We enter a technical university's rover in Mars analogue contests and use it for teaching the rest of the year. We need a new four-wheeled rover with a six-axis robotic arm, driven by radio.

1. One rover a year. Aim for 30,000 euros in parts, outside work and tooling.
2. Contest class limit: 50 kg without payload.
3. It passes a 1.1 m gate with its wheels turned any way. Arm parked, it fits a van bay 1.4 m long and 1.45 m high.
4. It drives on sand and loose stone at 0.8 m/s or more on the level, and carries its payload up and across 15° slopes.
5. All four wheels stay on the ground with any one of them 200 mm higher than the rest. It clears a 200 mm stone between the wheels.
6. It turns on the spot.
7. The arm picks up 5 kg from the ground 0.4 m ahead of the front wheels, and holds 5 kg at full reach. Lifting is done standing on level ground. Objects are up to 85 mm wide.
8. Tools change on an ISO 9409-1-31.5-4-M5 flange.
9. It runs 1.5 hours at 220 W average on a 22.2 V pack, to suit our chargers. The pack is changed in the field with the arm parked.
10. The driver sees only by camera: at least 0.9 m above ground, turning 75° to each side. It also carries our two aerials, 640 and 200 mm long.
11. A stop button on the outside takes power off every drive. The rover then stands on a 15° slope and the arm doesn't drop.
12. Dust and showers.

The maker is a prototype workshop with machining, sheet metal, welding, 3D printing and composites, and the usual suppliers of castings, mouldings, gears, circuit boards, bearings and drives.

# The design

**What the course asks of wheels and joints**

1. Load cases. I reckon with 53 kg of rover and 5 kg of load: 58 × 9.81 = 569 N, or 142 N a wheel. A 15° slope pulls with 569 × sin 15° = 147 N. On tyres of 135 mm radius that is 147 × 0.135 / 4 = 5.0 N m a wheel.

**Keeping four wheels on the ground**

2. Two rockers, one each side, pivot on a shaft across the hull. On a rigid frame, one wheel 200 mm up leaves another hanging. Six wheels would add two wheels and forks at about 3.2 kg each, which the 50 kg limit can't spare. With a 930 mm wheelbase, a wheel 200 mm up tilts its rocker by asin(200/930) = 12.4°. The hull takes half, so each pivot turns 6.2° of the 13.5° it has.

3. A see-saw bar under the bow holds the hull at the rockers' mean angle. A geared differential would sit on the cross shaft, where contactor and wiring need the room. The bar keeps the hull free but hangs low: its clevis is 298 mm above ground, and a bar end at full swing about 250 mm. The bar is 7075-T6, 15 × 26 mm. With one wheel hanging I estimate 670 N in a link and about 220 MPa in the bar. Rubber pads end its swing at 10°.

4. Each rocker is two folded 2.5 mm aluminium plates. A 50.8 × 25.4 × 1.6 mm box tube bonded between them closes each leg against twist. A 130 N side push should then move a tyre about 3 mm, to be tested.

**Turning on the spot**

5. All four wheels steer ±90°. Skid steering fails here: the wheels drag sideways 465 mm from the centre but drive at only 350 mm, so each would need 465/350 = 1.33 times the grip it has. Steered to 53°, they roll round the centre. Twisting a standing tyre takes about 142 × 0.8 × 0.035 = 4 N m, and the geared stepper gives 10. Two angular contact bearings carry the weight; the gearbox shaft only turns the kingpin.

**Wheel drives in sand**

6. The actuator sits 60 mm above the axle and drives through a 30:30 spur pair. On the axle, its 98 mm case would come within 135 − 49 = 86 mm of the ground; here it clears 146 mm. The wheel runs on its own two bearings. The price is gears in dust. Each wheel therefore has a gear on both faces and is turned over when one is worn. Open, a meshing pair would draw in fingers and grit, so a nylon guard on the fork goes round both gears, about 1 mm clear of the turning wheel. The spare gear on the outer face stays open, but meshes with nothing. A taller guard stands round the base's bevel gears on the fore deck. The pinion enters it through a 36 mm hole, which leaves 5.5 mm round its hub. Six screw heads under the arm's base plate turn above the guard's rim. Standing proud they would strike it by 1.5 mm, so they are sunk 3 mm into the plate.

**Reaching the ground without tipping**

7. The arm stands on the fore deck, 270 mm ahead of the hull's centre. With the jaws 50 mm above ground it reaches about 837 mm from its first axis, 507 mm ahead of the tyres. From the centre of the hull it would reach only 237 mm.

8. Joint torques, arm level, 5 kg in the jaws:
   - Shoulder: 5 × 9.81 × 1.075 = 53 N m, plus about 49 for the arm's own 9 kg: 102 against 108 rated.
   - Elbow: 35 + 21 = 56 against 108.
   - Wrist pitch, and forearm roll with the wrist bent: 17 + 4 = 21 against 24.
   - Base, across 15°: 102 × sin 15° = 26 against 32.

9. Five joints are bought strain wave actuators with brakes, in two sizes. The base uses the wheels' flat actuator through 15:60 bevel gears, which saves a third large joint unit and shares a spare. Its column has two bearings 59 mm apart: 102 / 0.059 = 1,730 N each, against 6.1 kN.

10. The upper arm lies 108 mm to one side, so the forearm folds past it.

11. A lead screw closes the gripper, because its thread holds the grip without power. At 480 N on the nut, each jaw presses with 240 × 23.5 / 76 = 74 N half open, and about 70 N shut. Holding 5 kg at a friction of 0.5 takes 49 N. A safe grip needs twice that, so the gripper's board cuts the motor's current only when it pushes the nut with 480 × 98 / 70 = 672 N. That is above its rated 480 N but below its peak of 1,700 N, and lasts only until the jaws have closed; to be tested.

**A hull made once**

12. The hull wall is sintered nylon in eight screwed sections. A laminate tub needs a mould that one rover must pay for. Nylon creeps under screws, so metal helps where loads are heavy: cross shaft, 5 mm decks, and two pillars from the fore deck to the keel bar. The walls, and the two blocks that sit on the shaft, stay nylon. At kingpins, fork tie rods and the arm drums' discs, screws clamp aluminium sleeves; the axle, wheel motor and steering head screws still clamp nylon, can work loose, and must get sleeves too.

13. Plates, shells and arm tubes could be carbon laminate, for about 48 kg in all, and that is the rated mass. I build them in aluminium and formed ABS, because cutting, folding and sawing cost far less for one set. That costs about 5 kg, so the choice can't stand.

**Power, stopping and seeing**

14. The pack holds 22.2 × 16 = 355 Wh, or 1.6 hours at 220 W. It lifts out through a 260 × 174 mm hatch behind the parked arm.

15. The stop button drops the contactor, and spring brakes shut on the wheels and all six arm axes. Each wheel brake holds 9 N m against the 5.0 needed, the base brake 36 against 26.

16. A 343 mm post at the stern puts the lens about 1.03 m up. The arm's cables run outside in loops: easy to replace, but they can snag. Their slack and ties have to be worked out over every axis's full travel before release.

**Making**
- Sintered PA12: rims, forks, hull, arm housings, gripper, gear guards. No tools, and ribs and bosses cost nothing; cavities need a way out for powder.
- Laser-cut aluminium: decks and floor; also folded for rockers and bulkhead.
- Turned or milled: shafts, hubs, column, uprights, sockets; bearing bores in one chucking.
- Hobbed: spur gears.
- Vacuum-formed ABS: cover and belly pan, with draft and one forming tool each.
- Moulded TPU: 24 identical tyre segments from one tool.
- Bought: actuators, steppers, bevel gears, bearings, battery, computer, radio, cameras.

**Assembly and service**
1. Join the hull sections round the cross shaft; fit floor, electronics and battery.
2. Fit belly pan and see-saw bar.
3. Build each corner, bolt the corners between the rocker plates, slide the rockers on, connect the links and lay the wheels' cables.
4. Fit decks, column and shoulder, then the cover, then the arm outwards.
5. Lay the arm's cables, seal the hoods and spouts, close the hatch and sweep every axis.

For a new pack, undo four M4 screws, one plug and two straps.

**Check against the brief**
1. Cost: not costed. Tool-free nylon and the shared actuator serve it; the tyre and shell tools, and the laminate that point 2 asks for, work against it.
2. Mass: missed. As built it comes to about 53 kg, gear guards included; 48 kg needs the laminate parts. They must replace the aluminium and ABS; price and new tipping angles have to be worked out, and the arm's tilt limits in point 7 set to half of those angles.
3. Size: met. 0.98 m wide at the worst steering angle for the 1.1 m gate, about 1.25 m long and 1.28 m high for a bay of 1.4 m by 1.45 m.
4. Speed, 1.0 m/s against 0.8, and climbing torque, 5.0 of 8.7 N m: met on firm ground. Drag in sand and loose stone comes on top and is to be tested. Stability to be tested: with the load in the parked arm I estimate that a wheel lifts at 20°.
5. Uneven ground: met, 6.2° of 13.5°. Stone: met over the 440 mm between the wheel drives, about 250 mm at the lowest swing against 200.
6. Turning on the spot: met, with 53° of the 90° that each wheel steers, and about 4 of 10 N m.
7. Lifting from the ground 0.4 m ahead: reach met, 507 mm on level ground; the grip on 5 kg is to be tested. Holding 5 kg at full reach: to be tested, because the shoulder has only 6 N m spare and the arm's mass is an estimate. There a wheel also lifts on an estimated 6° slope, and on 10° with the load within 0.8 m. The controller therefore reads the tilt from the bow camera's inertial unit. It allows a loaded arm its full reach up to 3°, 0.8 m up to 5°, and only the parked pose beyond. Opening met, 96 mm for objects of 85.
8. Flange: met, with a 31.5 mm bolt circle and a 20 mm recess. Four M5 screws alone would leave the tool some play, so a 5 mm pin in the adapter locates it. The small actuators are ordered with the hole for it.
9. Running time: 1.6 h by calculation, but 1.5 h leaves only 7 % in a new pack, so to be tested. An aged pack will fall short, so a larger one, with its cradle and mass, has to be worked out. Pack change to be tested.
10. Camera: height and turn met, 1.03 m against 0.9, and 90° each way against 75°. The view is missed: the tall aerial's tube hides much of it around 60° to the left, and the parked arm crosses it ahead. The tall aerial must move behind the lens; its place has to be worked out. What the arm hides, the bow camera must show the driver. Both aerials are carried.
11. Stop: wheels and base hold by calculation. The other arm joints' brakes must hold up to 102 N m at the shoulder, to be tested. The steering has no brake and rests on its gearbox; whether that keeps the wheels' angle on 15° without power must be calculated, then tested.
12. Dust and showers: to be tested. The gear guards keep out fingers and stones, but aren't sealed. On the arm's hoods, membranes cover the vent holes, and soft sealant closes the skirts, the edges round the uprights and the cable spouts. The gripper's board lies open to rain, so it is varnished and its plugs are packed with grease; a sealed lid would need a gland for each of three leads.

**Next**

The laminate parts, the further sleeves, the larger pack and the tall aerial's new place aren't in the model that follows yet. All three steps hold up its release.
1. Prove the grip and the shoulder brake.
2. Get below 50 kg, set the arm's tilt limits for the lighter rover and test them, then cost the rover.
3. Clear the view, then test the rover in dust and rain.

design.py (build123d, millimetres) builds the pieces and their assembly, and ends with product, the parts list, where each made piece names the folder of its shop programs. Its other words: bodies: what moves as one, the first standing still; joins: how the copies of a body hold; joints: a tree, each at 0 in the pose drawn; stops: copies that meet at the end of a range; loops: pins that close a linkage; couples: gears, screws, belts and cables; rolls: how it runs on the floor; order: each copy with the way it comes from, and how far; show: about six seconds of the product at work; along: threaded on before the wire is fixed; yearly: how many are made in a year; spec: the ratings, loads, sizes and flows of such a product; drives: what moves each axis; tools: tool points with their payload; harnesses: wires and cables with their ends, holds and runs, cut to length. Part 1 of 5:

FILE: design.py
import math
from collections import defaultdict
from functools import cache

from build123d import *


# ---------------------------------------------------------------- main sizes
TRACK = 700
WHEELBASE = 930
TYRE_R = 135
TYRE_W = 140
PIVOT_Z = 485  # rocker axis
HULL_BOTTOM, HULL_TOP = 412, 532
FORE_DECK_T, AFTER_DECK_T, FLOOR_T = 5, 5, 2
DECK_Z = HULL_TOP + FORE_DECK_T
STERN_Z = HULL_TOP + AFTER_DECK_T
ARM_Y = -270  # first arm axis
SHOULDER_Z = 715
UPPER_ARM, FOREARM = 365, 370  # axis to axis
ARM_OFFSET = 108  # the upper arm lies this far to the left of turret and forearm
POSE = {"base": 34, "shoulder": -48, "elbow": 126, "forearm roll": 0, "wrist pitch": 30, "hand roll": 0}
LIMITS = {"base": (-170, 170), "shoulder": (-80, 120), "elbow": (-10, 150), "forearm roll": (-170, 170), "wrist pitch": (-90, 90), "hand roll": (-180, 180)}
CLEAR = {3: 3.4, 4: 4.5, 5: 5.5, 6: 6.6, 10: 10.2, 12: 12.5}  # holes that screws pass
UP, DOWN, LEFT, RIGHT, AFT, FORE = (0, 0, 1), (0, 0, -1), (1, 0, 0), (-1, 0, 0), (0, 1, 0), (0, -1, 0)
SIDES = (-1, 1)
SEAM_W, SEAM_DEPTH = 0.8, 0.5


# ---------------------------------------------------------------- features
def polar(r, angle):
    return r * math.cos(math.radians(angle)), r * math.sin(math.radians(angle))


def aim(point, way, across=None):
    """A place whose z points along way: for a screw, the seat of its head and the way it comes out."""
    return Location(Plane(origin=point, z_dir=way, x_dir=across))


def circle_of(r, angles, z, way=UP):
    return [aim((*polar(r, a), z), way) for a in angles]


def spokes_of(r, angles, z):
    return [aim((*polar(r, a), z), (*polar(1, a), 0)) for a in angles]


def corners_of(size, z=0):
    return [Pos(sx * size[0] / 2, sy * size[1] / 2, z) for sx in SIDES for sy in SIDES]


def sunk(places, depth):
    return [p * Pos(0, 0, -depth) for p in places]


def point(frame, *xyz):
    return [round(v, 4) for v in (frame * Pos(*xyz) if xyz else frame).position]


def heading(frame, way):
    return [round(v, 7) for v in (frame * Pos(*way)).position - frame.position]


def boss(places, d, z0, z1, mode=Mode.ADD):
    """Round bosses from z0 to z1 along each place's own z."""
    with Locations(*[p * Pos(0, 0, (z0 + z1) / 2) for p in places]):
        Cylinder(d / 2, z1 - z0, mode=mode)


def bore(places, d, z0, z1):
    boss(places, d, z0, z1, Mode.SUBTRACT)


def block(x, y, z, mode=Mode.ADD, r=0, along=Axis.Z):
    """A block between the given limits, its edges along one axis rounded by r."""
    solid = Solid.make_box(*(abs(b - a) for a, b in (x, y, z)), Plane((min(x), min(y), min(z))))
    add(solid.fillet(r, solid.edges().filter_by(along)) if r else solid, mode=mode)


def pocket(x, y, z, r=0, along=Axis.Z):
    block(x, y, z, Mode.SUBTRACT, r, along)


def outline(corners, plane=Plane.XY):
    """A sketch through corners (x, y) or (x, y, radius)."""
    with BuildSketch(plane) as sketch:
        with BuildLine():
            Polyline(*[c[:2] for c in corners], close=True)
        make_face()
        for x, y, r in (c for c in corners if len(c) == 3):
            fillet(sketch.vertices().sort_by_distance((x, y, 0))[0], r)
    return sketch.sketch


def both_sides(half):
    """The corners of an outline that is symmetric about y, from those on its +x side."""
    return half + [(-c[0], *c[1:]) for c in reversed(half) if c[0]]


def chamfered(section):
    """The corners of a turned section; (r, z, c) is a corner with a chamfer of c."""
    corners = []
    for k, (r, z, *c) in enumerate(section):
        for other in (section[k - 1], section[(k + 1) % len(section)]) if c else ():
            share = c[0] / math.dist(other[:2], (r, z))
            corners.append((r + share * (other[0] - r), z + share * (other[1] - z)))
        corners += [] if c else [(r, z)]
    return corners


def turn(section, mode=Mode.ADD):
    revolve(outline(chamfered(section), Plane.XZ), Axis.Z, mode=mode)


def flank(module, teeth, backlash, count=5):
    """Radius and half angle of points on an involute flank, 20 degrees, from root to tip."""
    pitch = module * teeth / 2
    base, root, tip = pitch * math.cos(math.radians(20)), pitch - 1.25 * module, pitch + module
    involute = lambda r: math.tan(math.acos(base / r)) - math.acos(base / r)
    start = max(base, root)
    radii = [start + (tip - start) * k / (count - 1) for k in range(count)]
    return [(r, math.degrees((math.pi * module / 2 - backlash) / (2 * pitch) + involute(pitch) - involute(r))) for r in radii]


def spur_outline(module, teeth, backlash, z):
    """A spur gear's outline at height z, with a tooth on +x."""
    side, root = flank(module, teeth, backlash, 3), module * (teeth / 2 - 1.25)
    with BuildSketch(Plane.XY.offset(z)) as sketch:
        with BuildLine():
            for k in range(teeth):
                mid, pitch = k * 360 / teeth, 360 / teeth
                for s in SIDES:
                    ThreePointArc(*[polar(r, mid + s * a) for r, a in side])
                    if side[0][0] > root:
                        Line(polar(root, mid + s * side[0][1]), polar(side[0][0], mid + s * side[0][1]))
                Line(*[polar(side[-1][0], mid + s * side[-1][1]) for s in SIDES])
                Line(polar(root, mid + side[0][1]), polar(root, mid + pitch - side[0][1]))
        make_face()
    return sketch.sketch


def strut(points, radii):
    """A round strut that flows through the points, with these radii at even steps."""
    path, last = Edge.make_spline([Vector(p) for p in points]), len(radii) - 1
    rings = [Wire.make_circle(r, Plane(path @ (k / last), z_dir=path % (k / last), x_dir=(path % (k / last)).cross(Vector(UP)))) for k, r in enumerate(radii)]
    return Solid.make_loft(rings)


AXIS = [Location()]
ALONG_X = aim((0, 0, 0), LEFT, AFT)  # its z is x, its x is y, its y is z
FLIP = Rot(180, 0, 0)


# ---------------------------------------------------------------- wheel (about z)
SEGMENTS = 6
TYRE_WALL, TREAD_FLAT = 2.8, 24
TREAD_WINDOW, SHOULDER_WINDOW = (76, 42), (58, 15, 6)
SHOULDERS = [Plane((112, 0, s * 51), x_dir=AFT, z_dir=(1, 0, s)) for s in SIDES]
TREAD_MARKS = spokes_of(TYRE_R, (-22.5, 22.5), 0)
RIM_R, RIM_HALF, BEAD_T, RING_T = 94, 56, 3.5, 4
RING_IN, RING_OUT, RING_SCREW_R = 78, 98, 88
RING_Z = RIM_HALF + BEAD_T
RING_SCREWS = circle_of(RING_SCREW_R, range(15, 360, 30), RING_Z + RING_T)
HUB_SEAT, HUB_FLANGE, GEAR_SEAT, GEAR_FACE = 62, 66, 70, 79
HUB_SCREWS = circle_of(37, range(45, 360, 90), HUB_FLANGE)
GEAR_SCREWS = circle_of(19, range(0, 360, 90), GEAR_SEAT + 4.5)
WHEEL_BEARING_Z = 52  # inner face of the 6001 bearings
WHEEL_MODULE, WHEEL_TEETH, WHEEL_BACKLASH = 2, 30, 0.12
MOTOR_RISE = WHEEL_MODULE * WHEEL_TEETH  # the actuator stands this far above the axle
FORK_IN, CHEEK_T, CHEEK_WEB, AXLE_SOCKET = 80, 22, 4, 8
WHEEL_HUB = [(13.995, WHEEL_BEARING_Z, 0.4), (17, WHEEL_BEARING_Z, 0.5), (17, HUB_SEAT), (42, HUB_SEAT, 0.4), (42, HUB_FLANGE, 0.5), (25, HUB_FLANGE), (25, GEAR_SEAT, 0.4),
             (12.98, GEAR_SEAT), (12.98, 75, 0.5), (10, 75, 0.4), (10, 60), (13.995, 60)]
WHEEL_GEAR = [(13, GEAR_SEAT, 0.6), (32, GEAR_SEAT), (32, GEAR_FACE), (13, GEAR_FACE, 0.5)]
PINION_SEAT = FORK_IN + CHEEK_WEB - 1
WHEEL_PINION = [(6, GEAR_SEAT + 6, 0.5), (23, GEAR_SEAT + 6), (23, GEAR_SEAT, 0.5), (32, GEAR_SEAT), (32, GEAR_FACE), (18, GEAR_FACE), (18, PINION_SEAT, 0.5), (6, PINION_SEAT, 0.5)]
OUTPUT_R, OUTPUT_ANGLES = 14, (0, 120, 240)  # M4 on the flat actuator's 28 circle
PINION_SCREWS = circle_of(OUTPUT_R, OUTPUT_ANGLES, GEAR_SEAT + 6, DOWN)
AXLE_END = FORK_IN + AXLE_SOCKET
AXLE = [(0, -AXLE_END), (5.995, -AXLE_END, 0.6), (5.995, 0.2 - WHEEL_BEARING_Z), (7.5, 0.2 - WHEEL_BEARING_Z, 0.3),
        (7.5, WHEEL_BEARING_Z - 0.2, 0.3), (5.995, WHEEL_BEARING_Z - 0.2), (5.995, AXLE_END, 0.6), (0, AXLE_END)]
AXLE_THREAD = 16


def tread(wall):
    """The body of one tyre segment about +x or, with a wall, the room inside it."""
    side, top, bead = TYRE_W / 2 - wall, TYRE_R - wall, RIM_HALF if wall else RING_Z
    foot, shoulder = RING_IN + 4 - 2 * wall, 17 - 0.6 * wall
    with BuildPart() as body:
        with BuildSketch(Plane.XZ.rotated((0, 0, -33))) as section:
            with BuildLine():
                Line((top, -TREAD_FLAT), (top, TREAD_FLAT))
                for s in SIDES:
                    TangentArc((top, s * TREAD_FLAT), (top - 3, s * (side - shoulder)), tangent=(0, s))
                    Polyline((top - 3, s * (side - shoulder)), (top - 2 - shoulder, s * side), (RING_OUT + 4 + wall, s * side), (RING_OUT + 1 + wall, s * bead), (foot, s * bead))
                Line((foot, -bead), (foot, bead))
            make_face()
            fillet([v for v in section.vertices() if top - 20 < v.X < top - 1], 11 - wall)
            fillet([v for v in section.vertices() if abs(v.X - RING_OUT - 4 - wall) < 0.01], 5 - wall)
        revolve(axis=Axis.Z, revolution_arc=66)
        for x in (60, 140):
            with BuildSketch(Plane.YZ.offset(x)):
                RectangleRounded(2 * (x * math.tan(math.pi / SEGMENTS) - 1.5 - wall), 2 * side + 2, 22 - wall)
        loft(ruled=True, mode=Mode.INTERSECT)
    return body.part


@cache
def make_tyre_segment():  # polyurethane of 55 Shore D: it gives 6 mm under the standing rover, and 13 under five times that load
    with BuildPart() as segment:
        add(tread(0))
        add(tread(TYRE_WALL), mode=Mode.SUBTRACT)
        with BuildSketch(Plane.YZ.offset(110)):
            SlotOverall(*TREAD_WINDOW)
        extrude(amount=40, mode=Mode.SUBTRACT)
        with BuildSketch(*SHOULDERS):
            RectangleRounded(*SHOULDER_WINDOW)
        extrude(amount=30, mode=Mode.SUBTRACT)
        bore(AXIS, 2 * RIM_R + 0.5, -RIM_HALF, RIM_HALF)
        bore(RING_SCREWS, 4, -140, 0)
        bore(TREAD_MARKS, 11, -SEAM_DEPTH, 1)
    return segment.part


@cache
def make_rim():
    barrel = RING_IN + 3
    with BuildPart() as rim:
        turn([(barrel - 2.5, 0), (barrel, 0), (barrel, RIM_HALF - 3), (RIM_R, RIM_HALF - 3), (RIM_R, RIM_HALF, 1), (76, RIM_HALF), (44, HUB_SEAT), (17.1, HUB_SEAT, 0.8), (17.1, WHEEL_BEARING_Z),
              (20, WHEEL_BEARING_Z), (20, HUB_SEAT - 4), (44, HUB_SEAT - 4), (74, RIM_HALF - 3), (barrel - 2.5, RIM_HALF - 5)])
        boss(sunk(RING_SCREWS, BEAD_T + RING_T), 9, -10, 0)
        boss(sunk(HUB_SCREWS, HUB_FLANGE - HUB_SEAT), 9, -10, 0)
        bore(RING_SCREWS + HUB_SCREWS, 2.8, -20, 0)
        mirror(about=Plane.XY)
    return rim.part


@cache
def make_bead_ring():
    with BuildPart() as ring:
        turn([(RING_IN, RING_Z), (RING_OUT, RING_Z), (RING_OUT, RING_Z + RING_T, 0.6), (RING_IN, RING_Z + RING_T, 0.6)])
        bore(RING_SCREWS, 4, -RING_T, 0)
    return ring.part


@cache
def make_wheel_hub():
    with BuildPart() as hub:
        turn(WHEEL_HUB)
        bore(HUB_SCREWS, 3.9, -5, 0)
        bore(GEAR_SCREWS, 4, -15, 0)
    return hub.part


@cache
def make_wheel_gear():  # one on each face: a wheel fits either way round, and is turned over when its teeth are worn
    with BuildPart() as gear:
        turn(WHEEL_GEAR)
        extrude(spur_outline(WHEEL_MODULE, WHEEL_TEETH, WHEEL_BACKLASH, GEAR_SEAT), amount=20, mode=Mode.INTERSECT)
        bore(GEAR_SCREWS, CLEAR[4], -5, 0)
        bore(GEAR_SCREWS, 8, 0, 5)
    return gear.part


@cache
def make_wheel_pinion():
    with BuildPart() as pinion:
        turn(WHEEL_PINION)
        extrude(spur_outline(WHEEL_MODULE, WHEEL_TEETH, WHEEL_BACKLASH, GEAR_SEAT), amount=20, mode=Mode.INTERSECT)
        bore(PINION_SCREWS, CLEAR[4], -10, 0)
    return pinion.part


@cache
def make_axle():
    with BuildPart() as axle:
        turn(AXLE)
        bore([Location(), FLIP], 6, AXLE_END - AXLE_THREAD, AXLE_END)
    return axle.part


# ---------------------------------------------------------------- fork (cheek: about the axle, z outward; crown: about the steering axis)
CROWN_Z, CROWN_Y, CROWN_TOP = 291, 62, 306
POST_TOP = CROWN_Z - TYRE_R
ACTUATOR_D, ACTUATOR_L, ACTUATOR_BODY, ACTUATOR_FLAT = 98, 44, 23, 30  # 6 of its length are for a thin spring-applied brake under the cover
ACTUATOR_SCREWS = circle_of(42.5, range(45, 360, 90), 0)  # M3 on the flat actuator's 85 circle
GUARD_SCREWS, GUARD_EAR = circle_of(54, (210, 330), 0, DOWN), 2.5  # about the actuator's axis, on the cheek's inner face
# Screws and tie rods clamp bonded sleeves and tubes, metal on metal, and the nylon bears on their sides
SLEEVE_L, SLEEVE_FLANGE, SLEEVE_SEAT = 14, 1.5, (10.2, 13.4)
FORK_SLEEVE = [(2.75, -SLEEVE_L), (5, -SLEEVE_L, 0.3), (5, -SLEEVE_FLANGE), (6.5, -SLEEVE_FLANGE, 0.2), (6.5, 0, 0.2), (2.75, 0)]
FORK_TUBE, FORK_SPIGOT = (10, 2), 3  # diameter and wall; its ends stand so far into the cheeks
FORK_TUBE_L = 2 * (FORK_IN + FORK_SPIGOT)
CROWN_TUBES = [aim((0, s * CROWN_Y, CROWN_Z), LEFT) for s in SIDES]
CHEEK_NUTS = [Pos(s * CROWN_Y, POST_TOP, FORK_SPIGOT + SLEEVE_L) for s in SIDES]
KINGPIN_SCREWS = circle_of(18, range(45, 360, 90), CROWN_TOP - SLEEVE_L, DOWN)
HOME_R = 35  # the home magnet's circle
STOP_ARC = (107, 135)  # degrees from the tail: the fork meets it 5 past its range
TIE_ROD_L = 210
TIE_X, TIE_Z = 104, CROWN_Z + 10  # where the leads are tied to the arch of the cheek


@cache
def make_fork_cheek():
    motor, corners = [Pos(0, MOTOR_RISE)], [Pos(s * CROWN_Y, POST_TOP) for s in SIDES]
    with BuildPart() as cheek:
        with BuildSketch(Plane.XY.offset(3)):
            add(outline(both_sides([(0, -26, 22), (66, 34, 50), (69, POST_TOP + 4, 7), (0, POST_TOP + 19, 150)])))
            add(outline([(-50, POST_TOP - 5, 4), (0, POST_TOP - 34, 14), (50, POST_TOP - 5, 4), (0, POST_TOP + 6, 120)]), mode=Mode.SUBTRACT)
            for s in SIDES:
                add(outline([(s * 55, POST_TOP - 15, 5), (s * 54, 96, 4), (s * 24, 123, 4)]), mode=Mode.SUBTRACT)
        extrude(amount=CHEEK_T - 4)
        fillet(cheek.edges().filter_by(Plane.XY), 4.5)
        with BuildPart(Plane(motor[0])) as ring:
            Cylinder(59, CHEEK_T, align=(Align.CENTER, Align.CENTER, Align.MIN))
            fillet(ring.edges().filter_by(GeomType.CIRCLE), 2)
        boss(AXIS, 24, 0, CHEEK_T)
        boss(corners, 18, 0, 25)
        bore(motor, ACTUATOR_D + 0.5, CHEEK_WEB, 30)
        bore(motor, 74, 0, CHEEK_WEB)
        bore([motor[0] * p for p in ACTUATOR_SCREWS], CLEAR[3], 0, CHEEK_WEB)
        bore([motor[0] * p for p in GUARD_SCREWS], 2.3, -10, 0)
        bore(AXIS, 12.1, 0, AXLE_SOCKET)
        bore(AXIS, CLEAR[6], 0, 30)
        bore(corners, SLEEVE_SEAT[0], 0, 30)
        bore(CHEEK_NUTS, SLEEVE_SEAT[1], -SLEEVE_FLANGE, 15)
    return cheek.part


@cache
def make_fork_crown():
    with BuildPart() as crown:
        with BuildSketch(Plane.XY.offset(CROWN_Z - 5)):  # web between the two cross tubes
            Rectangle(2 * FORK_IN - 16, 2 * CROWN_Y)
            with Locations(*[(s * 84, 0) for s in SIDES]):
                Ellipse(58, 56, mode=Mode.SUBTRACT)
        extrude(amount=8)
        boss(CROWN_TUBES, 17, -FORK_IN, FORK_IN)
        turn([(0, CROWN_Z - 7), (30, CROWN_Z - 7, 1), (30, CROWN_Z + 6), (25, CROWN_TOP), (0, CROWN_TOP)])
        for sx in SIDES:
            for sy in SIDES:
                add(strut([(sx * 15, sy * 8, CROWN_Z + 5), (sx * 36, sy * 39, CROWN_Z + 5), (sx * 68, sy * 61, CROWN_Z)], (8.5, 8.5, 7.5, 7, 6)))
                add(strut([(sx * 6, sy * 14, CROWN_Z + 6), (sx * 10, sy * 40, CROWN_Z + 3), (sx * 22, sy * 61, CROWN_Z + 1)], (5, 5, 5, 5, 5.5)))
        block((-7, 7), (24, HOME_R + 6), (CROWN_Z, HEAD_BOTTOM - 1), r=2)  # stop lug with the home magnet
        bore([Pos(0, HOME_R)], 6.1, HEAD_BOTTOM - 4, HEAD_BOTTOM)
        bore(CROWN_TUBES, SLEEVE_SEAT[0], -90, 90)
        bore(AXIS, 22.4, CROWN_TOP - 4.5, CROWN_TOP)
        bore(AXIS, 14, CROWN_Z - 10, CROWN_TOP)
        bore(KINGPIN_SCREWS, SLEEVE_SEAT[0], -20, 0)
        bore(KINGPIN_SCREWS, SLEEVE_SEAT[1], -SLEEVE_FLANGE, 15)
    return crown.part


@cache
def make_wheel_gear_guard():
    """About the axle, z inboard: a wall round both gears, with a floor under the pinion and a back behind the wheel's gear."""
    with BuildPart() as guard:
        with BuildSketch(Plane((0, MOTOR_RISE / 2, GEAR_SEAT - 2))):
            SlotCenterToCenter(MOTOR_RISE, 76, rotation=90)
        extrude(amount=FORK_IN - GEAR_SEAT + 4.5)
        block((-51, 51), (28.5, 37.5), (FORK_IN - GUARD_EAR, FORK_IN), r=4)
        with BuildSketch(Plane((0, MOTOR_RISE / 2, GEAR_SEAT - 0.5))):
            SlotCenterToCenter(MOTOR_RISE, 72, rotation=90)
        extrude(amount=FORK_IN - GEAR_SEAT + 1, mode=Mode.SUBTRACT)
        bore([Pos(0, MOTOR_RISE)], 119, FORK_IN, FORK_IN + 10)  # the cheek's ring and its axle boss
        bore(AXIS, 26, FORK_IN, FORK_IN + 10)
        bore(AXIS, 86, GEAR_SEAT - 10, GEAR_SEAT)  # the wheel's hub and its screws turn here
        bore([Pos(0, MOTOR_RISE, FORK_IN) * p for p in GUARD_SCREWS], 3.3, 0, 3)
    return guard.part


@cache
def make_fork_sleeve():
    with BuildPart() as sleeve:
        turn(FORK_SLEEVE)
    return sleeve.part


@cache
def make_fork_tube():
    d, wall = FORK_TUBE
    with BuildPart() as tube:
        boss(AXIS, d, 0, FORK_TUBE_L)
        bore(AXIS, d - 2 * wall, 0, FORK_TUBE_L)
    return tube.part


# ---------------------------------------------------------------- steering head (about the steering axis, its tail toward +y)
HEAD_BOTTOM, HEAD_TOP, SHELL_R, SHELL_T, TAIL_END = 315, 419, 38, 2, 66
ROCKER_HALF, ROCKER_T, ROCKER_LIP = 28, 2.5, 15
ROCKER_GAP = ROCKER_HALF - ROCKER_T  # half the room between a rocker's plates
BOLT_Y, BOLT_ZS = 53, (342, 392)
KING_BEARINGS, KING_NUT_Z = (317, 329), 341  # two 7005 back to back, preloaded by the nut: their centres of pressure lie 42 apart
CARTRIDGE_TOP, STEPPER_SEAT, STEPPER_TOP, KNOB_Z = 349, 353, 433, 445
KING_THREAD, KING_RECESS = (KING_NUT_Z - 1, 348), 1.5  # M25 x 1.5; the recess keeps the weight off the gearbox's shaft
KINGPIN = [(7, CROWN_TOP - 4, 0.5), (11, CROWN_TOP - 4, 0.5), (11, CROWN_TOP), (23, CROWN_TOP, 0.5), (23, CROWN_TOP + 7, 0.5), (15, CROWN_TOP + 7), (15, KING_BEARINGS[0], 0.3),
           (12.5, KING_BEARINGS[0]), (12.5, KING_THREAD[1], 0.9), (7, KING_THREAD[1]), (7, KING_THREAD[1] - KING_RECESS), (4, KING_THREAD[1] - KING_RECESS, 0.5), (4, 331), (7, 331)]
KEY_W, KEYWAY_W, KEY_TOP = 3, 3.06, 5.4  # DIN 6885, sliding fit
CARTRIDGE = [(20.5, HEAD_BOTTOM, 0.3), (32, HEAD_BOTTOM, 0.5), (32, CARTRIDGE_TOP, 0.6), (23.5, CARTRIDGE_TOP, 0.6), (23.5, KING_BEARINGS[0]), (20.5, KING_BEARINGS[0])]
MOTOR_PLATE = [(20.5, KING_NUT_Z, 0.3), (23.47, KING_NUT_Z, 0.5), (23.47, CARTRIDGE_TOP), (32, CARTRIDGE_TOP, 0.3), (32, STEPPER_SEAT, 0.5), (11.02, STEPPER_SEAT, 0.4), (11.02, CARTRIDGE_TOP, 0.3), (20.5, CARTRIDGE_TOP)]
STEPPER_HOLES = (31, 31)  # NEMA 17
SPIGOT_NOTCH, NOTCH_ANGLES, NOTCH_FLOOR = 12, (45, 135), CARTRIDGE_TOP + 0.3  # room for the heads of the motor's screws
STEPPER_SCREWS = [p * FLIP for p in corners_of(STEPPER_HOLES, NOTCH_FLOOR)]
HEAD_SCREWS = circle_of(27.8, range(0, 360, 90), STEPPER_SEAT + 8)
LEAD_X = 10  # the motor's and the encoder's leads leave so far to each side
WELL_DRAIN_W, WELL_DRAIN_Y = 5, (26, 36)  # rain leaves the open well round the motor by two grooves beside the cartridge
SENSOR_DRAIN = [aim((0, HOME_R, HEAD_BOTTOM + 32), LEFT)]  # a cross hole into them, over the home sensor
AXIS_BOARD, AXIS_BOARD_HOLES = (46, 72), (38, 64)
STEER_BOARD = aim((0, TAIL_END + 4, 376), AFT, RIGHT)
ROOF_END, APRON_END, SHIELD_T = TAIL_END + 34, TAIL_END + 46, 2.5  # between the rocker's plates a roof keeps rain off the board, and an apron what the tyre throws up
SHELL_FROM, SHELL_TO, SHELL_BEND = 22, 125, 2  # degrees from the front, and the radius into the tail
SHELL_FLAT = (SHELL_R * math.sin(math.radians(SHELL_TO)) - (SHELL_BEND + SHELL_T) * (1 - math.sin(math.radians(SHELL_TO))) - ROCKER_HALF) / -math.cos(math.radians(SHELL_TO))


@cache
def make_steering_block():
    bolts = [aim((0, BOLT_Y, z), LEFT) for z in BOLT_ZS]
    posts = [STEER_BOARD * p for p in corners_of(AXIS_BOARD_HOLES)]
    slope = math.radians(ROCKER_SLOPE)
    over_lip = lambda y, rise: (y, PIVOT_Z - (WHEELBASE / 2 - y) * math.tan(slope) - (ROCKER_LOWER - ROCKER_T - 0.5) / math.cos(slope) + rise)
    with BuildPart() as head:
        boss(AXIS, 2 * SHELL_R - 1, HEAD_BOTTOM, HEAD_TOP)
        block((-ROCKER_GAP, ROCKER_GAP), (0, TAIL_END), (HEAD_BOTTOM, HEAD_TOP - 2))
        block((0.3 - ROCKER_GAP, ROCKER_GAP - 0.3), (TAIL_END, ROOF_END), (HEAD_TOP - 2 - SHIELD_T, HEAD_TOP - 2))
        extrude(outline([over_lip(TAIL_END, 0), over_lip(APRON_END, 0), over_lip(APRON_END, SHIELD_T), over_lip(TAIL_END, SHIELD_T)], Plane.YZ), amount=ROCKER_GAP - ROCKER_T, both=True)
        for start in (90 + STOP_ARC[0], 90 - STOP_ARC[1]):  # steering stops
            with BuildSketch(Plane.XZ.rotated((0, 0, start))):
                with Locations((SHELL_R - 0.5, HEAD_BOTTOM)):
                    Rectangle(4.5, 6, align=(Align.MAX, Align.MAX))
            revolve(axis=Axis.Z, revolution_arc=STOP_ARC[1] - STOP_ARC[0])
        turn([(0, HEAD_BOTTOM), (32.7, HEAD_BOTTOM), (32.1, HEAD_BOTTOM + 0.6), (32.1, STEPPER_SEAT), (0, STEPPER_SEAT)], Mode.SUBTRACT)
        pocket((-21.7, 21.7), (-21.7, 21.7), (STEPPER_SEAT, HEAD_TOP), 3)
        for s in SIDES:  # the leads pass here as the block goes over the motor
            pocket((s * (LEAD_X - 4.5), s * (LEAD_X + 4.5)), (19, 28), (STEPPER_SEAT, HEAD_TOP), 2)
            pocket((s * LEAD_X - WELL_DRAIN_W / 2, s * LEAD_X + WELL_DRAIN_W / 2), WELL_DRAIN_Y, (HEAD_BOTTOM, STEPPER_SEAT + 8), 1)
        bore(AXIS, 66, STEPPER_SEAT + 8, HEAD_TOP)
        bore(HEAD_SCREWS, CLEAR[4], -10, 0)
        pocket((-0.8, 0.8), (-SHELL_R, 2 - SHELL_R), (HEAD_BOTTOM, HEAD_TOP))  # seam down the front
        for z in ((HEAD_BOTTOM + 5, BOLT_ZS[0] - 8), (BOLT_ZS[0] + 9, BOLT_ZS[1] - 9)):
            pocket((-30, 30), (44, TAIL_END - 4), z, 4, Axis.X)
        bore([Pos(0, HOME_R + 2.5)], 6.1, HEAD_BOTTOM, HEAD_TOP)  # home sensor and its lead
        bore(SENSOR_DRAIN, 4, -LEAD_X, LEAD_X)
        bore(bolts, 5.2, -30, 30)
        boss(posts, 7, -5, 0)
        bore(posts, 2.3, -10, 0)
    return head.part


@cache
def make_steering_shell():
    height, mid = HEAD_TOP - HEAD_BOTTOM, SHELL_T / 2
    with BuildPart() as shell:
        with BuildLine() as path:
            arc = CenterArc((0, 0), SHELL_R + mid, SHELL_FROM - 90, SHELL_TO - SHELL_FROM)
            flat = PolarLine(arc @ 1, SHELL_FLAT, SHELL_TO)
            bend = JernArc(flat @ 1, flat % 1, SHELL_BEND + mid, 90 - SHELL_TO)
            Line(bend @ 1, (ROCKER_HALF + mid, TAIL_END))
        with BuildSketch(Plane(arc @ 0, x_dir=UP, z_dir=arc % 0)):
            Rectangle(height, SHELL_T)
        sweep(path=path.wire())
        bore([aim((0, BOLT_Y, s * (BOLT_ZS[1] - BOLT_ZS[0]) / 2), LEFT) for s in SIDES], CLEAR[5], 0, 40)
    return shell.part


@cache
def make_kingpin():
    with BuildPart() as pin:
        turn(KINGPIN)
        pocket((0, KEY_TOP), (-KEYWAY_W / 2, KEYWAY_W / 2), (330, 350))
        bore(KINGPIN_SCREWS, 5, -21, 0)
    return pin.part


@cache
def make_bearing_cartridge():
    with BuildPart() as cartridge:
        turn(CARTRIDGE)
        bore(HEAD_SCREWS, 4, -23, 0)
    return cartridge.part


@cache
def make_motor_plate():
    with BuildPart() as plate:
        turn(MOTOR_PLATE)
        with Locations(*[Pos(0, 0, NOTCH_FLOOR) * Rot(0, 0, a) for a in NOTCH_ANGLES]):
            Box(70, SPIGOT_NOTCH, 10, align=(Align.CENTER, Align.CENTER, Align.MAX), mode=Mode.SUBTRACT)
        with Locations(*STEPPER_SCREWS):
            CounterSinkHole(CLEAR[3] / 2, 3.36, 5, 90)
        bore(HEAD_SCREWS, CLEAR[4], -15, 0)
    return plate.part


@cache
def make_hand_wheel():
    with BuildPart() as wheel:
        with BuildSketch() as rim:
            Circle(16)
            with PolarLocations(15.5, 12):
                Circle(3)
            fillet(rim.vertices(), 0.8)
        extrude(amount=5)
        with BuildSketch():  # for a 5 mm shaft with a flat
            Circle(2.57)
            with Locations((3.05, 0)):
                Rectangle(2, 6, mode=Mode.SUBTRACT)
        extrude(amount=5, mode=Mode.SUBTRACT)
    return wheel.part


# ---------------------------------------------------------------- rocker (about its pivot: x fore and aft, y up, z across)
ROCKER_SLOPE = 15.5
ROCKER_UPPER, ROCKER_LOWER = 50, 52  # from the pivot to the outside of the two lips
ROCKER_END = WHEELBASE / 2 - 33
LIP_SPANS = {ROCKER_UPPER: (8, 385), -ROCKER_LOWER: (30, 412)}  # along the leg
ROCKER_BOLTS = [Pos(s * (WHEELBASE / 2 - BOLT_Y), z - PIVOT_Z) for s in SIDES for z in BOLT_ZS]
LINK_TOP, LINK_BOTTOM = (309, -236, 405), (316, -218.5, 320)  # centres of the left link's balls
LINK_HOLES = [Pos(s * LINK_TOP[1], LINK_TOP[2] - PIVOT_Z) for s in SIDES]
LIP_TIE = 295  # along the leg, where the steering lead is tied to the upper lip
# A box tube bonded between the plates closes each leg against twist: 130 N across a tyre moves it 3 mm
LEG_BOX, LEG_BOX_WALL, LEG_BOX_R, LEG_BOX_SPAN, BOND = (50.8, 25.4), 1.6, 3, (30, 378), 0.1
LEG_BOX_L = LEG_BOX_SPAN[1] - LEG_BOX_SPAN[0]
LEG_BOXES = [Rot(0, 0, -s * ROCKER_SLOPE) * aim((s * LEG_BOX_SPAN[0], ROCKER_T - ROCKER_LOWER + BOND + LEG_BOX[1] / 2, 0), (s, 0, 0), UP) for s in SIDES]
ROCKER_SCREWS = circle_of(29, range(0, 360, 45), ROCKER_HALF)
ROCKER_HUB = [(23.5, -ROCKER_GAP, 0.5), (34.5, -ROCKER_GAP, 0.5), (34.5, ROCKER_GAP, 0.5), (23.5, ROCKER_GAP, 0.5)]
ROCKER_SPACER = [(21, 12.1 - ROCKER_GAP), (23.4, 12.1 - ROCKER_GAP, 0.3), (23.4, ROCKER_GAP - 12.1, 0.3), (21, ROCKER_GAP - 12.1)]
SHAFT_SHOULDER, SHAFT_END, SHAFT_THREAD = TRACK / 2 - ROCKER_GAP, TRACK / 2 + ROCKER_GAP + 0.1, 22
CROSS_SHAFT = [(0, -SHAFT_END), (12.495, -SHAFT_END, 0.8), (12.495, -SHAFT_SHOULDER), (14, -SHAFT_SHOULDER, 0.3), (14, SHAFT_SHOULDER, 0.3), (12.495, SHAFT_SHOULDER), (12.495, SHAFT_END, 0.8), (0, SHAFT_END)]
SHAFT_SCREWS = [aim((0, -22, s * 302), FORE) for s in SIDES]  # from below, through the pivot blocks
PIVOT_STUD_L, PIVOT_STUD_IN, PIVOT_WASHER_T = 55, 16, 2.5
PIVOT_CAP = [(6.25, 0, 0.5), (15.5, 0, 0.4), (15.5, 6), (34, 6, 0.5), (34, 9.5, 1), (13, 9.5), (13, 14, 0.5), (6.25, 14, 0.5)]


def rocker_web(lip):
    """A rocker plate in the flat; its four lips reach so far past the start of their bends."""
    inset, drop = 2 * ROCKER_T + 1.5, math.tan(math.radians(ROCKER_SLOPE))
    top, low = ((d - inset) / math.cos(math.radians(ROCKER_SLOPE)) for d in (ROCKER_UPPER, ROCKER_LOWER))
    end_top, end_low = HEAD_TOP - PIVOT_Z, HEAD_BOTTOM + 4 - PIVOT_Z
    with BuildSketch() as web:
        add(outline(both_sides([(0, -low, 30), ((-low - end_low) / drop, end_low), (ROCKER_END, end_low, 2), (ROCKER_END, end_top, 3), ((top - end_top) / drop, end_top), (0, top, 40)])))
        for side, (start, end) in LIP_SPANS.items():
            reach = math.copysign(abs(side) - 2 * ROCKER_T + lip, side)
            for s in SIDES:
                with Locations(Rot(0, 0, -s * ROCKER_SLOPE) * Pos(s * (start + end) / 2, reach / 2)):
                    Rectangle(end - start, abs(reach))
        Circle(21, mode=Mode.SUBTRACT)
        for places, d in ((ROCKER_BOLTS, 5.2), (LINK_HOLES, 6.2), ([Pos(*tuple(p.position)[:2]) for p in ROCKER_SCREWS], CLEAR[5])):
            with Locations(*places):
                Circle(d / 2, mode=Mode.SUBTRACT)
    return web.sketch


@cache
def make_rocker_plate():
    t = ROCKER_T
    with BuildPart() as plate:
        extrude(rocker_web(0), amount=t)
        for side, (start, end) in LIP_SPANS.items():
            at = lambda inward: math.copysign(abs(side) - inward, side)
            section = [(at(3 * t), 0), (at(0), 0, 2 * t), (at(0), ROCKER_LIP), (at(t), ROCKER_LIP), (at(t), t, t), (at(3 * t), t)]
            for s in SIDES:
                extrude(outline(section, Plane(Rot(0, 0, -s * ROCKER_SLOPE) * Pos(s * (start + end) / 2, 0) * ALONG_X)), amount=(end - start) / 2, both=True)
    return plate.part


@cache
def make_leg_box():
    with BuildPart() as box:
        with BuildSketch():
            RectangleRounded(*LEG_BOX, LEG_BOX_R)
            offset(amount=-LEG_BOX_WALL, mode=Mode.SUBTRACT)
        extrude(amount=LEG_BOX_L)
    return box.part


@cache
def make_rocker_hub():
    with BuildPart() as hub:
        turn(ROCKER_HUB)
        bore(ROCKER_SCREWS + [FLIP * p for p in ROCKER_SCREWS], 5, -14.5, 0)
    return hub.part


@cache
def make_rocker_spacer():
    with BuildPart() as spacer:
        turn(ROCKER_SPACER)
    return spacer.part


@cache
def make_cross_shaft():
    with BuildPart() as shaft:
        turn(CROSS_SHAFT)
        bore([Location(), FLIP], 12, SHAFT_END - SHAFT_THREAD, SHAFT_END)
        bore(SHAFT_SCREWS, 5, -19, 0)
    return shaft.part


@cache
def make_pivot_cap():
    with BuildPart() as cap:
        turn(PIVOT_CAP)
    return cap.part


# ---------------------------------------------------------------- differential (about the bar's pivot: x to the left, y up, z to the front)
BAR_Y, BAR_Z, BAR_H, BAR_CHEEK, BAR_CHEEK_T = -239, LINK_BOTTOM[2], 26, (96, 32, 6), 5
BAR_T = 15
BELLY_Z, BEAM_H, BEAM_HALF, EAR_T = 360, 15, BAR_T / 2 + BAR_CHEEK_T + 1.25, 8
BEAM_LOW = BELLY_Z - BEAM_H - BAR_Z
BAR_POCKETS, BAR_POCKET = [s * x for s in SIDES for x in range(66, 300, 25)], (20, 14, 3.5, 11)  # length, height, corner, depth
BAR_SCREWS = corners_of((80, 16), BAR_T / 2 + BAR_CHEEK_T)
EAR_SCREWS = [Pos(x, BEAM_LOW + BEAM_H / 2, BEAM_HALF + EAR_T) for x in (-36, 36)]
BEAM_BOLTS = [aim((x, BEAM_LOW, 0), (0, -1, 0)) for x in (-72, 72)]
BEAM_END, BAR_SWING = 84, 10
BAR_ENDS, BAR_END_SINK = [Pos(s * LINK_BOTTOM[0], 0, BAR_T / 2) for s in SIDES], (11, 5)
EAR_POCKET_AT, EAR_POCKET, EAR_GROOVES, EAR_GROOVE = [(0, 17.5)], (22, 14, 3.5, 2), [(0, 30), (0, 35.5)], (56, 3, 1.4, 1)  # length, height, corner, depth
# At the end of its swing the bar lies flat on a pad of polyurethane rubber, 95 Shore A, at 7.5 MPa with a wheel hanging
BUFFER, BUFFER_AT = (32, 20, 3), 72  # its middle, along the bar
BUFFERS = [Rot(0, 0, s * BAR_SWING) * aim((s * BUFFER_AT, BAR_H / 2, 0), AFT, LEFT) for s in SIDES]
PIVOT_SLEEVE = [(5.1, -BEAM_HALF, 0.3), (7.48, -BEAM_HALF, 0.5), (7.48, BEAM_HALF, 0.5), (5.1, BEAM_HALF, 0.3)]
BALL_D, BALL_W, BALL_RING, BALL_SPACER_L = 13, 9, (16, 5), 8.5  # ISO 12240-1, series G, 6 mm: it tilts by 21 degrees
BALL_SPACER = [(3.05, 0), (7, 0, 0.3), (7, 1.5), (4.5, 4), (4.5, BALL_SPACER_L), (3.05, BALL_SPACER_L)]
LINK_DROP = tuple(b - a for a, b in zip(LINK_TOP, LINK_BOTTOM))
LINK_EYE = (29, -7, 5)  # diameter, and its two faces from the lower ball's centre
LINK_SCREWS = [aim((-11, 0, z), RIGHT) for z in (-17, 17)]


@cache
def make_differential_bar():
    with BuildPart() as bar:
        with BuildSketch() as face:
            SlotCenterToCenter(2 * LINK_BOTTOM[0], BAR_H)
            RectangleRounded(*BAR_CHEEK)
            fillet([v for v in face.vertices() if abs(v.X) < 100 and abs(abs(v.Y) - BAR_H / 2) < 0.01], 8)
        extrude(amount=BAR_T / 2, both=True)
        with BuildSketch(Plane.XY.offset(BAR_T / 2)):
            with Locations(*[(x, 0) for x in BAR_POCKETS]):
                RectangleRounded(*BAR_POCKET[:3])
        extrude(amount=-BAR_POCKET[3], mode=Mode.SUBTRACT)
        bore(AXIS, 17, -10, 10)
        bore(BAR_SCREWS, 4.2, -25, 0)
        bore(BAR_ENDS, 6.2, -BAR_T, 0)
        bore(BAR_ENDS, BAR_END_SINK[0], -BAR_END_SINK[1], 0)
    return bar.part


@cache
def make_bar_cheek():
    with BuildPart() as cheek:
        with BuildSketch(Plane.XY.offset(BAR_T / 2)):
            RectangleRounded(*BAR_CHEEK)
        extrude(amount=BAR_CHEEK_T)
        bore(AXIS, 17.2, 0, 20)
        bore(BAR_SCREWS, CLEAR[4], -10, 0)
    return cheek.part


@cache
def make_clevis_ear():
    top = BEAM_LOW + BEAM_H
    with BuildPart() as ear:
        extrude(outline(both_sides([(19, -22, 18), (19, 20, 5), (48, 20, 4), (48, top, 1)]), Plane.XY.offset(BEAM_HALF)), amount=EAR_T)
        for spots, (*sizes, depth) in ((EAR_POCKET_AT, EAR_POCKET), (EAR_GROOVES, EAR_GROOVE)):
            with BuildSketch(Plane.XY.offset(BEAM_HALF + EAR_T)):
                with Locations(*spots):
                    RectangleRounded(*sizes)
            extrude(amount=-depth, mode=Mode.SUBTRACT)
        bore(AXIS, CLEAR[10], 0, 30)
        bore(EAR_SCREWS, CLEAR[5], -10, 0)
    return ear.part


@cache
def make_clevis_beam():
    seat, rise = (BAR_H / 2 + BUFFER[2]) / math.cos(math.radians(BAR_SWING)), math.tan(math.radians(BAR_SWING))
    with BuildPart() as beam:
        extrude(outline(both_sides([((BEAM_LOW - seat) / rise, BEAM_LOW), (BEAM_END, seat + BEAM_END * rise), (BEAM_END, BEAM_LOW + BEAM_H)])), amount=BEAM_HALF, both=True)
        bore(EAR_SCREWS, CLEAR[5], -40, 0)
        bore(BEAM_BOLTS, 6, -20, 0)
    return beam.part


@cache
def make_buffer():
    with BuildPart() as buffer:
        with BuildSketch():
            RectangleRounded(*BUFFER[:2], 2)
        extrude(amount=BUFFER[2])
    return buffer.part


@cache
def make_pivot_sleeve():
    with BuildPart() as sleeve:
        turn(PIVOT_SLEEVE)
    return sleeve.part


@cache
def make_ball_spacer():
    with BuildPart() as spacer:
        turn(BALL_SPACER)
    return spacer.part


def link_head(x):
    return outline(both_sides([(13, -24, 5), (18, -12, 8), (18, 23, 10)]), Plane.YZ.offset(x))


@cache
def make_left_link():
    """About the upper ball, in the rover's directions."""
    (dx, dy, dz), (ring_d, ring_w) = LINK_DROP, BALL_RING
    eye = [aim(LINK_DROP, AFT)]
    with BuildPart() as link:
        extrude(link_head(-ring_w / 2), amount=ring_w + 3)
        for x, y, z, wide, deep in ((1, 0, -22, 8, 24), (0, 3, -36, 14, 19), (dx - 2, dy - 3, dz + 24, 16, 14), (dx, dy - 1, dz + 11, 16, 11)):
            with BuildSketch(Plane((x, y, z))):
                RectangleRounded(wide, deep, 2.5)
        loft(ruled=True)
        pocket((-20, -ring_w / 2), (-20, 20), (-24.3, 0))
        pocket((BALL_W / 2 - 0.2, 20), (0, 20), (-5, 5))  # the spacer slides in here
        boss(eye, *LINK_EYE)
        bore(eye, ring_d + 0.15, -10, ring_w / 2)
        bore(eye, ring_d - 2, 0, 10)
        bore([ALONG_X], ring_d + 0.15, -10, ring_w / 2)
        bore([ALONG_X], ring_d - 2, 0, 10)
        bore(LINK_SCREWS, 2.3, -20, 0)
    return link.part


@cache
def make_right_link():
    with BuildPart() as link:
        mirror(make_left_link(), about=Plane.YZ)
    return link.part


@cache
def make_link_cover():
    with BuildPart() as cover:
        extrude(link_head(-BALL_RING[1] / 2), amount=-11.5)
        chamfer(cover.faces().sort_by(Axis.X)[0].edges(), 1)
        bore([ALONG_X], BALL_RING[0] - 2, -12, 0)
        bore(LINK_SCREWS, 3.3, -10, 0)
        bore(LINK_SCREWS, 6.2, 0, 5)
    return cover.part


# ---------------------------------------------------------------- hull (in the rover's own frame)
# A plan is (half the beam, half the flat of the bow, half the length); the stern is like the bow
WALL_PLAN, TOP_PLAN, LOW_PLAN = (270, 112, 343), (296, 140, 358), (287, 122, 348)
HULL_WALL, HULL_FLANGE = 3.5, 24
FLANK_R = (WALL_PLAN[2] ** 2 + (WALL_PLAN[0] - WALL_PLAN[1]) ** 2) / (2 * (WALL_PLAN[0] - WALL_PLAN[1]))
SEAMS = (5, 45)  # degrees round the flank, from the pivot
SEAM_RIB = 8  # the rib that ends a section
QUARTERS = [(1, -1), (-1, -1), (1, 1), (-1, 1)]
GROMMET_ANGLE, GROMMET_Z = 35.5, 478
HULL_SEAM_Z = 462.5
WINDOW_Z = 480
PILLAR_X = 100
AERIAL_X, AERIAL_Y, POST_Y = 205, 290, 350
STERN_EDGE = 238
STOP_AT, ISOLATOR_AT = (10, 281), (-72, 281)
FORE_PORTS, AFTER_PORTS = [(-150, -207), (-150, -240)], [(100, 272), (-116, 272), (62, 303)]  # cable grommets in the decks


def on_flank(angle, inset, z, sx=1, sy=1):
    """A place on the hull's curved wall, or inset from it; its z points out of the wall."""
    (x, y), (nx, ny) = polar(FLANK_R - inset, angle), polar(1, angle)
    return aim((sx * (x + WALL_PLAN[0] - FLANK_R), sy * y, z), (sx * nx, sy * ny, 0))


def upright(places, way=UP):
    return [aim(p.position, way) for p in places]


def seam_screws(sx, sy):
    """They pass through the end ribs of a hull quarter into its two neighbours."""
    screws = []
    for angle, s in zip(SEAMS, (1, -1)):
        tx, ty = polar(s, angle + 90)
        screws += [aim(p.position, (sx * tx, sy * ty, 0), -Plane(p).z_dir) * Pos(0, 0, SEAM_RIB) for p in (on_flank(angle, 16, z, sx, sy) for z in (445, 500))]
    return screws


FLOOR_SCREWS = upright([on_flank(a, 11, HULL_BOTTOM - FLOOR_T, *q) for q in QUARTERS for a in (2.5, 14, 38)] + corners_of((150, 2 * WALL_PLAN[2] - 26), HULL_BOTTOM - FLOOR_T), DOWN)
END_SEATS = {-1: [(-55, 349), (112, 321)], 1: [(s * x, y) for x, y in ((55, 349), (112, 321)) for s in SIDES]}  # for the decks' screws: in bow and stern,
FLANK_SEATS = {-1: (35, 30, 27.5), 1: (40, 35)}  # and round the flanks
DECK_SEATS = {sy: [Pos(x, sy * y, HULL_TOP) for x, y in END_SEATS[sy]] + upright([on_flank(a, 15, HULL_TOP, sx, sy) for a in FLANK_SEATS[sy] for sx in SIDES]) for sy in SIDES}
FLUSH_SEATS = [Pos(x, -END_SEATS[1][0][1], HULL_TOP) for x in (-18, 18, 55)]  # more for the arm's deck
FLUSH_HOLE = (5.3, 11.2)  # with its countersink
BULKHEAD_SEATS = upright([on_flank(25, 15, HULL_TOP, sx, -1) for sx in SIDES])
WALL_SCREWS = {q: [on_flank(GROMMET_ANGLE + s * 7.5, 0.1, GROMMET_Z, *q) for s in SIDES] for q in QUARTERS}
LEDGE_SCREWS = {q: [aim(p.position, Plane(p).z_dir + Vector(UP)) for p in (on_flank(a, -5, HULL_BOTTOM + 17.8, *q) for a in (25, 32))] for q in QUARTERS}
PILLARS = [Pos(s * PILLAR_X, BAR_Y) for s in SIDES]
COVER_FLAT, COVER_LEAN, COVER_WALL = 294, 6, 2.4
COVER_SCREWS = [Rot(0, 0, a) * Pos(COVER_FLAT, 0, HULL_TOP) * Rot(0, -COVER_LEAN, 0) * aim((0, y, 14), LEFT) for a in (0, 180) for y in (-18, 18)]


def plan(sizes, z, inset=0):
    side, nose, end = sizes[0] - inset, sizes[1] - 0.45 * inset, sizes[2] - inset
    with BuildSketch(Plane.XY.offset(z)) as sketch:
        with BuildLine():
            for s in SIDES:
                ThreePointArc((s * nose, -end), (s * side, 0), (s * nose, end))
                Line((-nose, s * end), (nose, s * end))
        make_face()
        fillet(sketch.vertices(), 30)
    return sketch.sketch


@cache
def hull_ring():
    """The whole wall of the hull with its flanges; it is printed in eight sections."""
    seams = [on_flank(a, 0, (HULL_BOTTOM + HULL_TOP) / 2, *q) for q in QUARTERS for a in SEAMS]
    ports = [on_flank(GROMMET_ANGLE, 0, GROMMET_Z, *q) for q in QUARTERS]
    screws = [p for q in QUARTERS for p in seam_screws(*q)]
    seats = DECK_SEATS[1] + upright([on_flank(a, 15, HULL_TOP) for a in FLANK_SEATS[-1][1:]]) + [Rot(0, 0, 180) * BULKHEAD_SEATS[0]]
    with BuildPart() as ring:
        loft([plan(LOW_PLAN, HULL_BOTTOM), plan(LOW_PLAN, HULL_BOTTOM + 11), plan(WALL_PLAN, HULL_BOTTOM + 23), plan(WALL_PLAN, HULL_TOP - 13), plan(TOP_PLAN, HULL_TOP - 9), plan(TOP_PLAN, HULL_TOP)], ruled=True)
        extrude(plan(LOW_PLAN, HULL_SEAM_Z) - plan(WALL_PLAN, HULL_SEAM_Z, SEAM_DEPTH), amount=-SEAM_W, mode=Mode.SUBTRACT)
        extrude(plan(WALL_PLAN, HULL_BOTTOM + 4, HULL_WALL), amount=HULL_TOP - HULL_BOTTOM - 9, mode=Mode.SUBTRACT)
        extrude(plan(WALL_PLAN, HULL_BOTTOM, HULL_FLANGE), amount=200, mode=Mode.SUBTRACT)
        with Locations(*[aim(p.position, Plane(p).z_dir, UP) * Pos(0, 0, -12.5) for p in seams]):  # ribs at the seams
            Box(HULL_TOP - HULL_BOTTOM - 4, 2 * SEAM_RIB, 22)
        boss(sunk(screws, SEAM_RIB), 11, -14, -1)
        bore(screws, 3.4, -SEAM_RIB - 15, 0)
        bore(screws, 4.6, -SEAM_RIB, 0)
        boss(FLOOR_SCREWS, 11, -20, -FLOOR_T - 1)
        bore(FLOOR_SCREWS, 3.4, -21, 0)
        boss(seats[2:], 15, -13, 0)
        bore(seats, 6, -8, 0)
        bore(seats[-1:], 6, -10, 0)
        boss(ports, 30, 1 - FORE_DECK_T, 1)  # flat seats for the grommets
        bore(ports, 16, -10, 10)
        boss(WALL_SCREWS[1, 1], 12, -HULL_WALL, -1)
        with Locations(*WALL_SCREWS[1, 1]):
            CounterSinkHole(CLEAR[4] / 2, 4.48, 5, 90)
        bore(LEDGE_SCREWS[1, 1], 6, 0, 3)
        bore(LEDGE_SCREWS[1, 1], 2.3, -12, 0)
    return ring.part


def sector(start, end):
    centre = WALL_PLAN[0] - FLANK_R
    return outline([(centre, 0), *[(centre + x, y) for x, y in (polar(700, start), polar(700, end))]], Plane.XY.offset(HULL_BOTTOM - 1))


@cache
def make_hull_quarter_a():
    """Left stern and right bow."""
    with BuildPart() as quarter:
        add(hull_ring())
        extrude(sector(*SEAMS), amount=200, mode=Mode.INTERSECT)
    return quarter.part


@cache
def make_hull_quarter_b():
    """Left bow and right stern."""
    with BuildPart() as quarter:
        mirror(make_hull_quarter_a(), about=Plane.XZ)
    return quarter.part


@cache
def make_pivot_block():
    shaft = [Pos(0, 0, PIVOT_Z) * ALONG_X]
    with BuildPart() as pivot:
        add(hull_ring())
        extrude(sector(-SEAMS[0], SEAMS[0]), amount=200, mode=Mode.INTERSECT)
        boss(shaft, 42, WALL_PLAN[0] - 22, WALL_PLAN[0])
        boss(shaft, 58, WALL_PLAN[0] - 3, SHAFT_SHOULDER - 6)
        boss(shaft, 32, WALL_PLAN[0], SHAFT_SHOULDER - 0.3)
        bore(shaft, 28.2, 200, 400)
        bore([shaft[0] * SHAFT_SCREWS[1]], CLEAR[5], -10, 0)
        bore([shaft[0] * SHAFT_SCREWS[1]], 10, 0, 10)
        with Locations(Pos(COVER_FLAT, 0, HULL_TOP) * Rot(0, -COVER_LEAN, 0) * Pos(-COVER_WALL - 4.5, 0, 9)):  # lug for the cover
            Box(9, 50, 24)
        bore(sunk(COVER_SCREWS[:2], COVER_WALL), 5, -10, 0)
    return pivot.part


@cache
def make_stern_section():
    centre = WALL_PLAN[0] - FLANK_R
    with BuildPart() as stern:
        add(hull_ring())
        extrude(outline(both_sides([(centre + x, y) for x, y in (polar(300, SEAMS[1]), polar(600, SEAMS[1]))]), Plane.XY.offset(HULL_BOTTOM - 1)), amount=200, mode=Mode.INTERSECT)
    return stern.part


BOW_INSIDE = HULL_WALL - WALL_PLAN[2]
DEPTH_CAMERA = (90, 25, 25)
BOW_SCREWS = [aim((s * 54, BOW_INSIDE + DEPTH_CAMERA[1] + 3, WINDOW_Z), AFT) for s in SIDES]
DEPTH_CAMERA_SCREWS = [aim((s * 22.5, BOW_INSIDE + DEPTH_CAMERA[1] + 3, WINDOW_Z), AFT) for s in SIDES]

@cache
def make_bow_section():
    with BuildPart() as bow:
        mirror(make_stern_section(), about=Plane.XZ)
        with BuildSketch(Plane((0, -WALL_PLAN[2], WINDOW_Z), x_dir=LEFT, z_dir=FORE)):
            SlotOverall(84, 20)
            with GridLocations(108, 43, 2, 2):
                Circle(2.25)
            with GridLocations(160, 43, 2, 2):
                Circle(2.25)
        extrude(amount=-HULL_WALL - 1, mode=Mode.SUBTRACT)
        bore(FLUSH_SEATS[:2], 6, -8, 0)
        pocket((-101, 60), (BOW_INSIDE + 2, -300), (HULL_TOP - 20, HULL_TOP), 4)  # room for the nuts under the deck
        boss(BOW_SCREWS, 11, -DEPTH_CAMERA[1] - 4, -3)  # for the depth camera
        bore(BOW_SCREWS, 2.8, -15, 0)
    return bow.part


@cache
def make_camera_strap():
    with BuildPart() as strap:
        with BuildSketch(Plane((0, BOW_INSIDE + DEPTH_CAMERA[1], WINDOW_Z), x_dir=RIGHT, z_dir=AFT)):
            SlotOverall(122, 14)
        extrude(amount=3)
        bore(BOW_SCREWS, 4, -5, 0)
        bore(DEPTH_CAMERA_SCREWS, CLEAR[3], -5, 0)
    return strap.part


# What stands on the floor plate
POWER_BOARD, POWER_BOARD_AT, STANDOFF_H = (200, 130), Pos(0, -105, HULL_BOTTOM + 10), 10
POWER_BOARD_HOLES = [Pos(x, y) for x in (-95, 0, 95) for y in (-60, 60)]
BATTERY, BATTERY_AT, CRADLE_FLOOR = (190, 76, 65), Pos(0, 150, HULL_BOTTOM), 6
CRADLE_BOLTS = corners_of((170, 104))
FOAM, FOAM_SQUEEZED = (40, 18, 8), 5.5  # the pads take a pack that is 4 larger or smaller
FOAM_PADS = ([aim((s * (BATTERY[0] / 2 + FOAM_SQUEEZED), 0, CRADLE_FLOOR + 14), (-s, 0, 0), AFT) for s in SIDES]
             + [aim((sx * 72, s * (BATTERY[1] / 2 + FOAM_SQUEEZED), CRADLE_FLOOR + 14), (0, -s, 0), LEFT) for s in SIDES for sx in SIDES])
STRAPS, STRAP_W, STRAP_T, STRAP_TUNNEL = [Pos(s * 38, 0) for s in SIDES], 20, 1.5, 2.2
FUSE_HOLDER, FUSE_AT, FUSE_FEET = (60, 24, 24), Pos(20, 214, HULL_BOTTOM), [Pos(s * 36, 0) for s in SIDES]
COMPUTER, COMPUTER_AT, COMPUTER_FEET = (70, 110, 45), Pos(190, 20, HULL_BOTTOM), (50, 122)
RADIO, RADIO_AT, RADIO_FEET = (70, 100, 28), Pos(-188, 74, HULL_BOTTOM), (44, 112)
UNIT_FEET, UNIT_FLANGE = [COMPUTER_AT * p for p in corners_of(COMPUTER_FEET)] + [RADIO_AT * p for p in corners_of(RADIO_FEET)], 2.5
CLINCH = {3: (4.2, 6.3, 1.5), 4: (5.4, 7.9, 2)}  # self-clinching nuts: hole, body, height
CONTACTOR_AT, CONTACTOR_FEET = Pos(50, 55, HULL_BOTTOM), [Pos(s * 25, 0) for s in SIDES]
CLINCH_NUTS = {3: UNIT_FEET, 4: [BATTERY_AT * p for p in CRADLE_BOLTS] + [CONTACTOR_AT * p for p in CONTACTOR_FEET] + [FUSE_AT * p for p in FUSE_FEET]}
FLOOR_MOUNTS = {"front left": (118, -208, -35), "front right": (-118, -208, 215), "rear left": (138, -45, 90), "rear right": (-138, -45, 90), "rear left 2": (138, 85, 90), "rear right 2": (-138, 105, 90),
                "depth camera": (70, -260, 20), "depth camera 2": (218, -125, 90), "camera post": (112, 215, 270), "camera post 2": (80, -22, 200), "servos": (-60, -28, 180), "network": (20, 22, 175),
                "battery": (-114, 185, 270), "battery 2": (-114, 84, 270), "stop button": (-127, 185, 270), "stop button 2": (-127, 84, 270)}
# Lightening windows (x, y, width, length), clear of the leads that lie on the floor
FLOOR_WINDOWS = [(s * 165, -130, 90, 130) for s in SIDES] + [(0, -292, 170, 44), (0, -105, 160, 96), (0, 150, 80, 56), (-168, 170, 64, 50), (-50, 25, 110, 90)]
KEEL_BOLTS = [Pos(p.position.X, sy * BAR_Y) for sy in (1, -1) for p in BEAM_BOLTS]
PAN_WALL, RIM_GAP = 2.2, 0.12  # the shells are trimmed just clear of the hull
DRAINS = [Pos(x, y) for s in SIDES for x, y in ((0, s * 200), (s * 190, 0))]
KEEL_BAR, KEEL_HALF, HEAVY_WASHER_T = (20, 15), PILLAR_X + 12, 3
KEEL_BAR_Z = HULL_BOTTOM - FLOOR_T - KEEL_BAR[1]
KEEL_POST = [(3.3, BELLY_Z), (8, BELLY_Z, 0.4), (8, BELLY_Z + PAN_WALL), (10, BELLY_Z + PAN_WALL, 0.3), (10, KEEL_BAR_Z, 0.3), (3.3, KEEL_BAR_Z)]
PILLAR = [(0, 0), (8, 0, 0.5), (8, HULL_TOP - HULL_BOTTOM, 0.5), (0, HULL_TOP - HULL_BOTTOM)]
PILLAR_THREAD = 16


def flat_holes(places, d):
    with Locations(*[tuple(p.position)[:2] for p in places]):
        Circle(d / 2, mode=Mode.SUBTRACT)
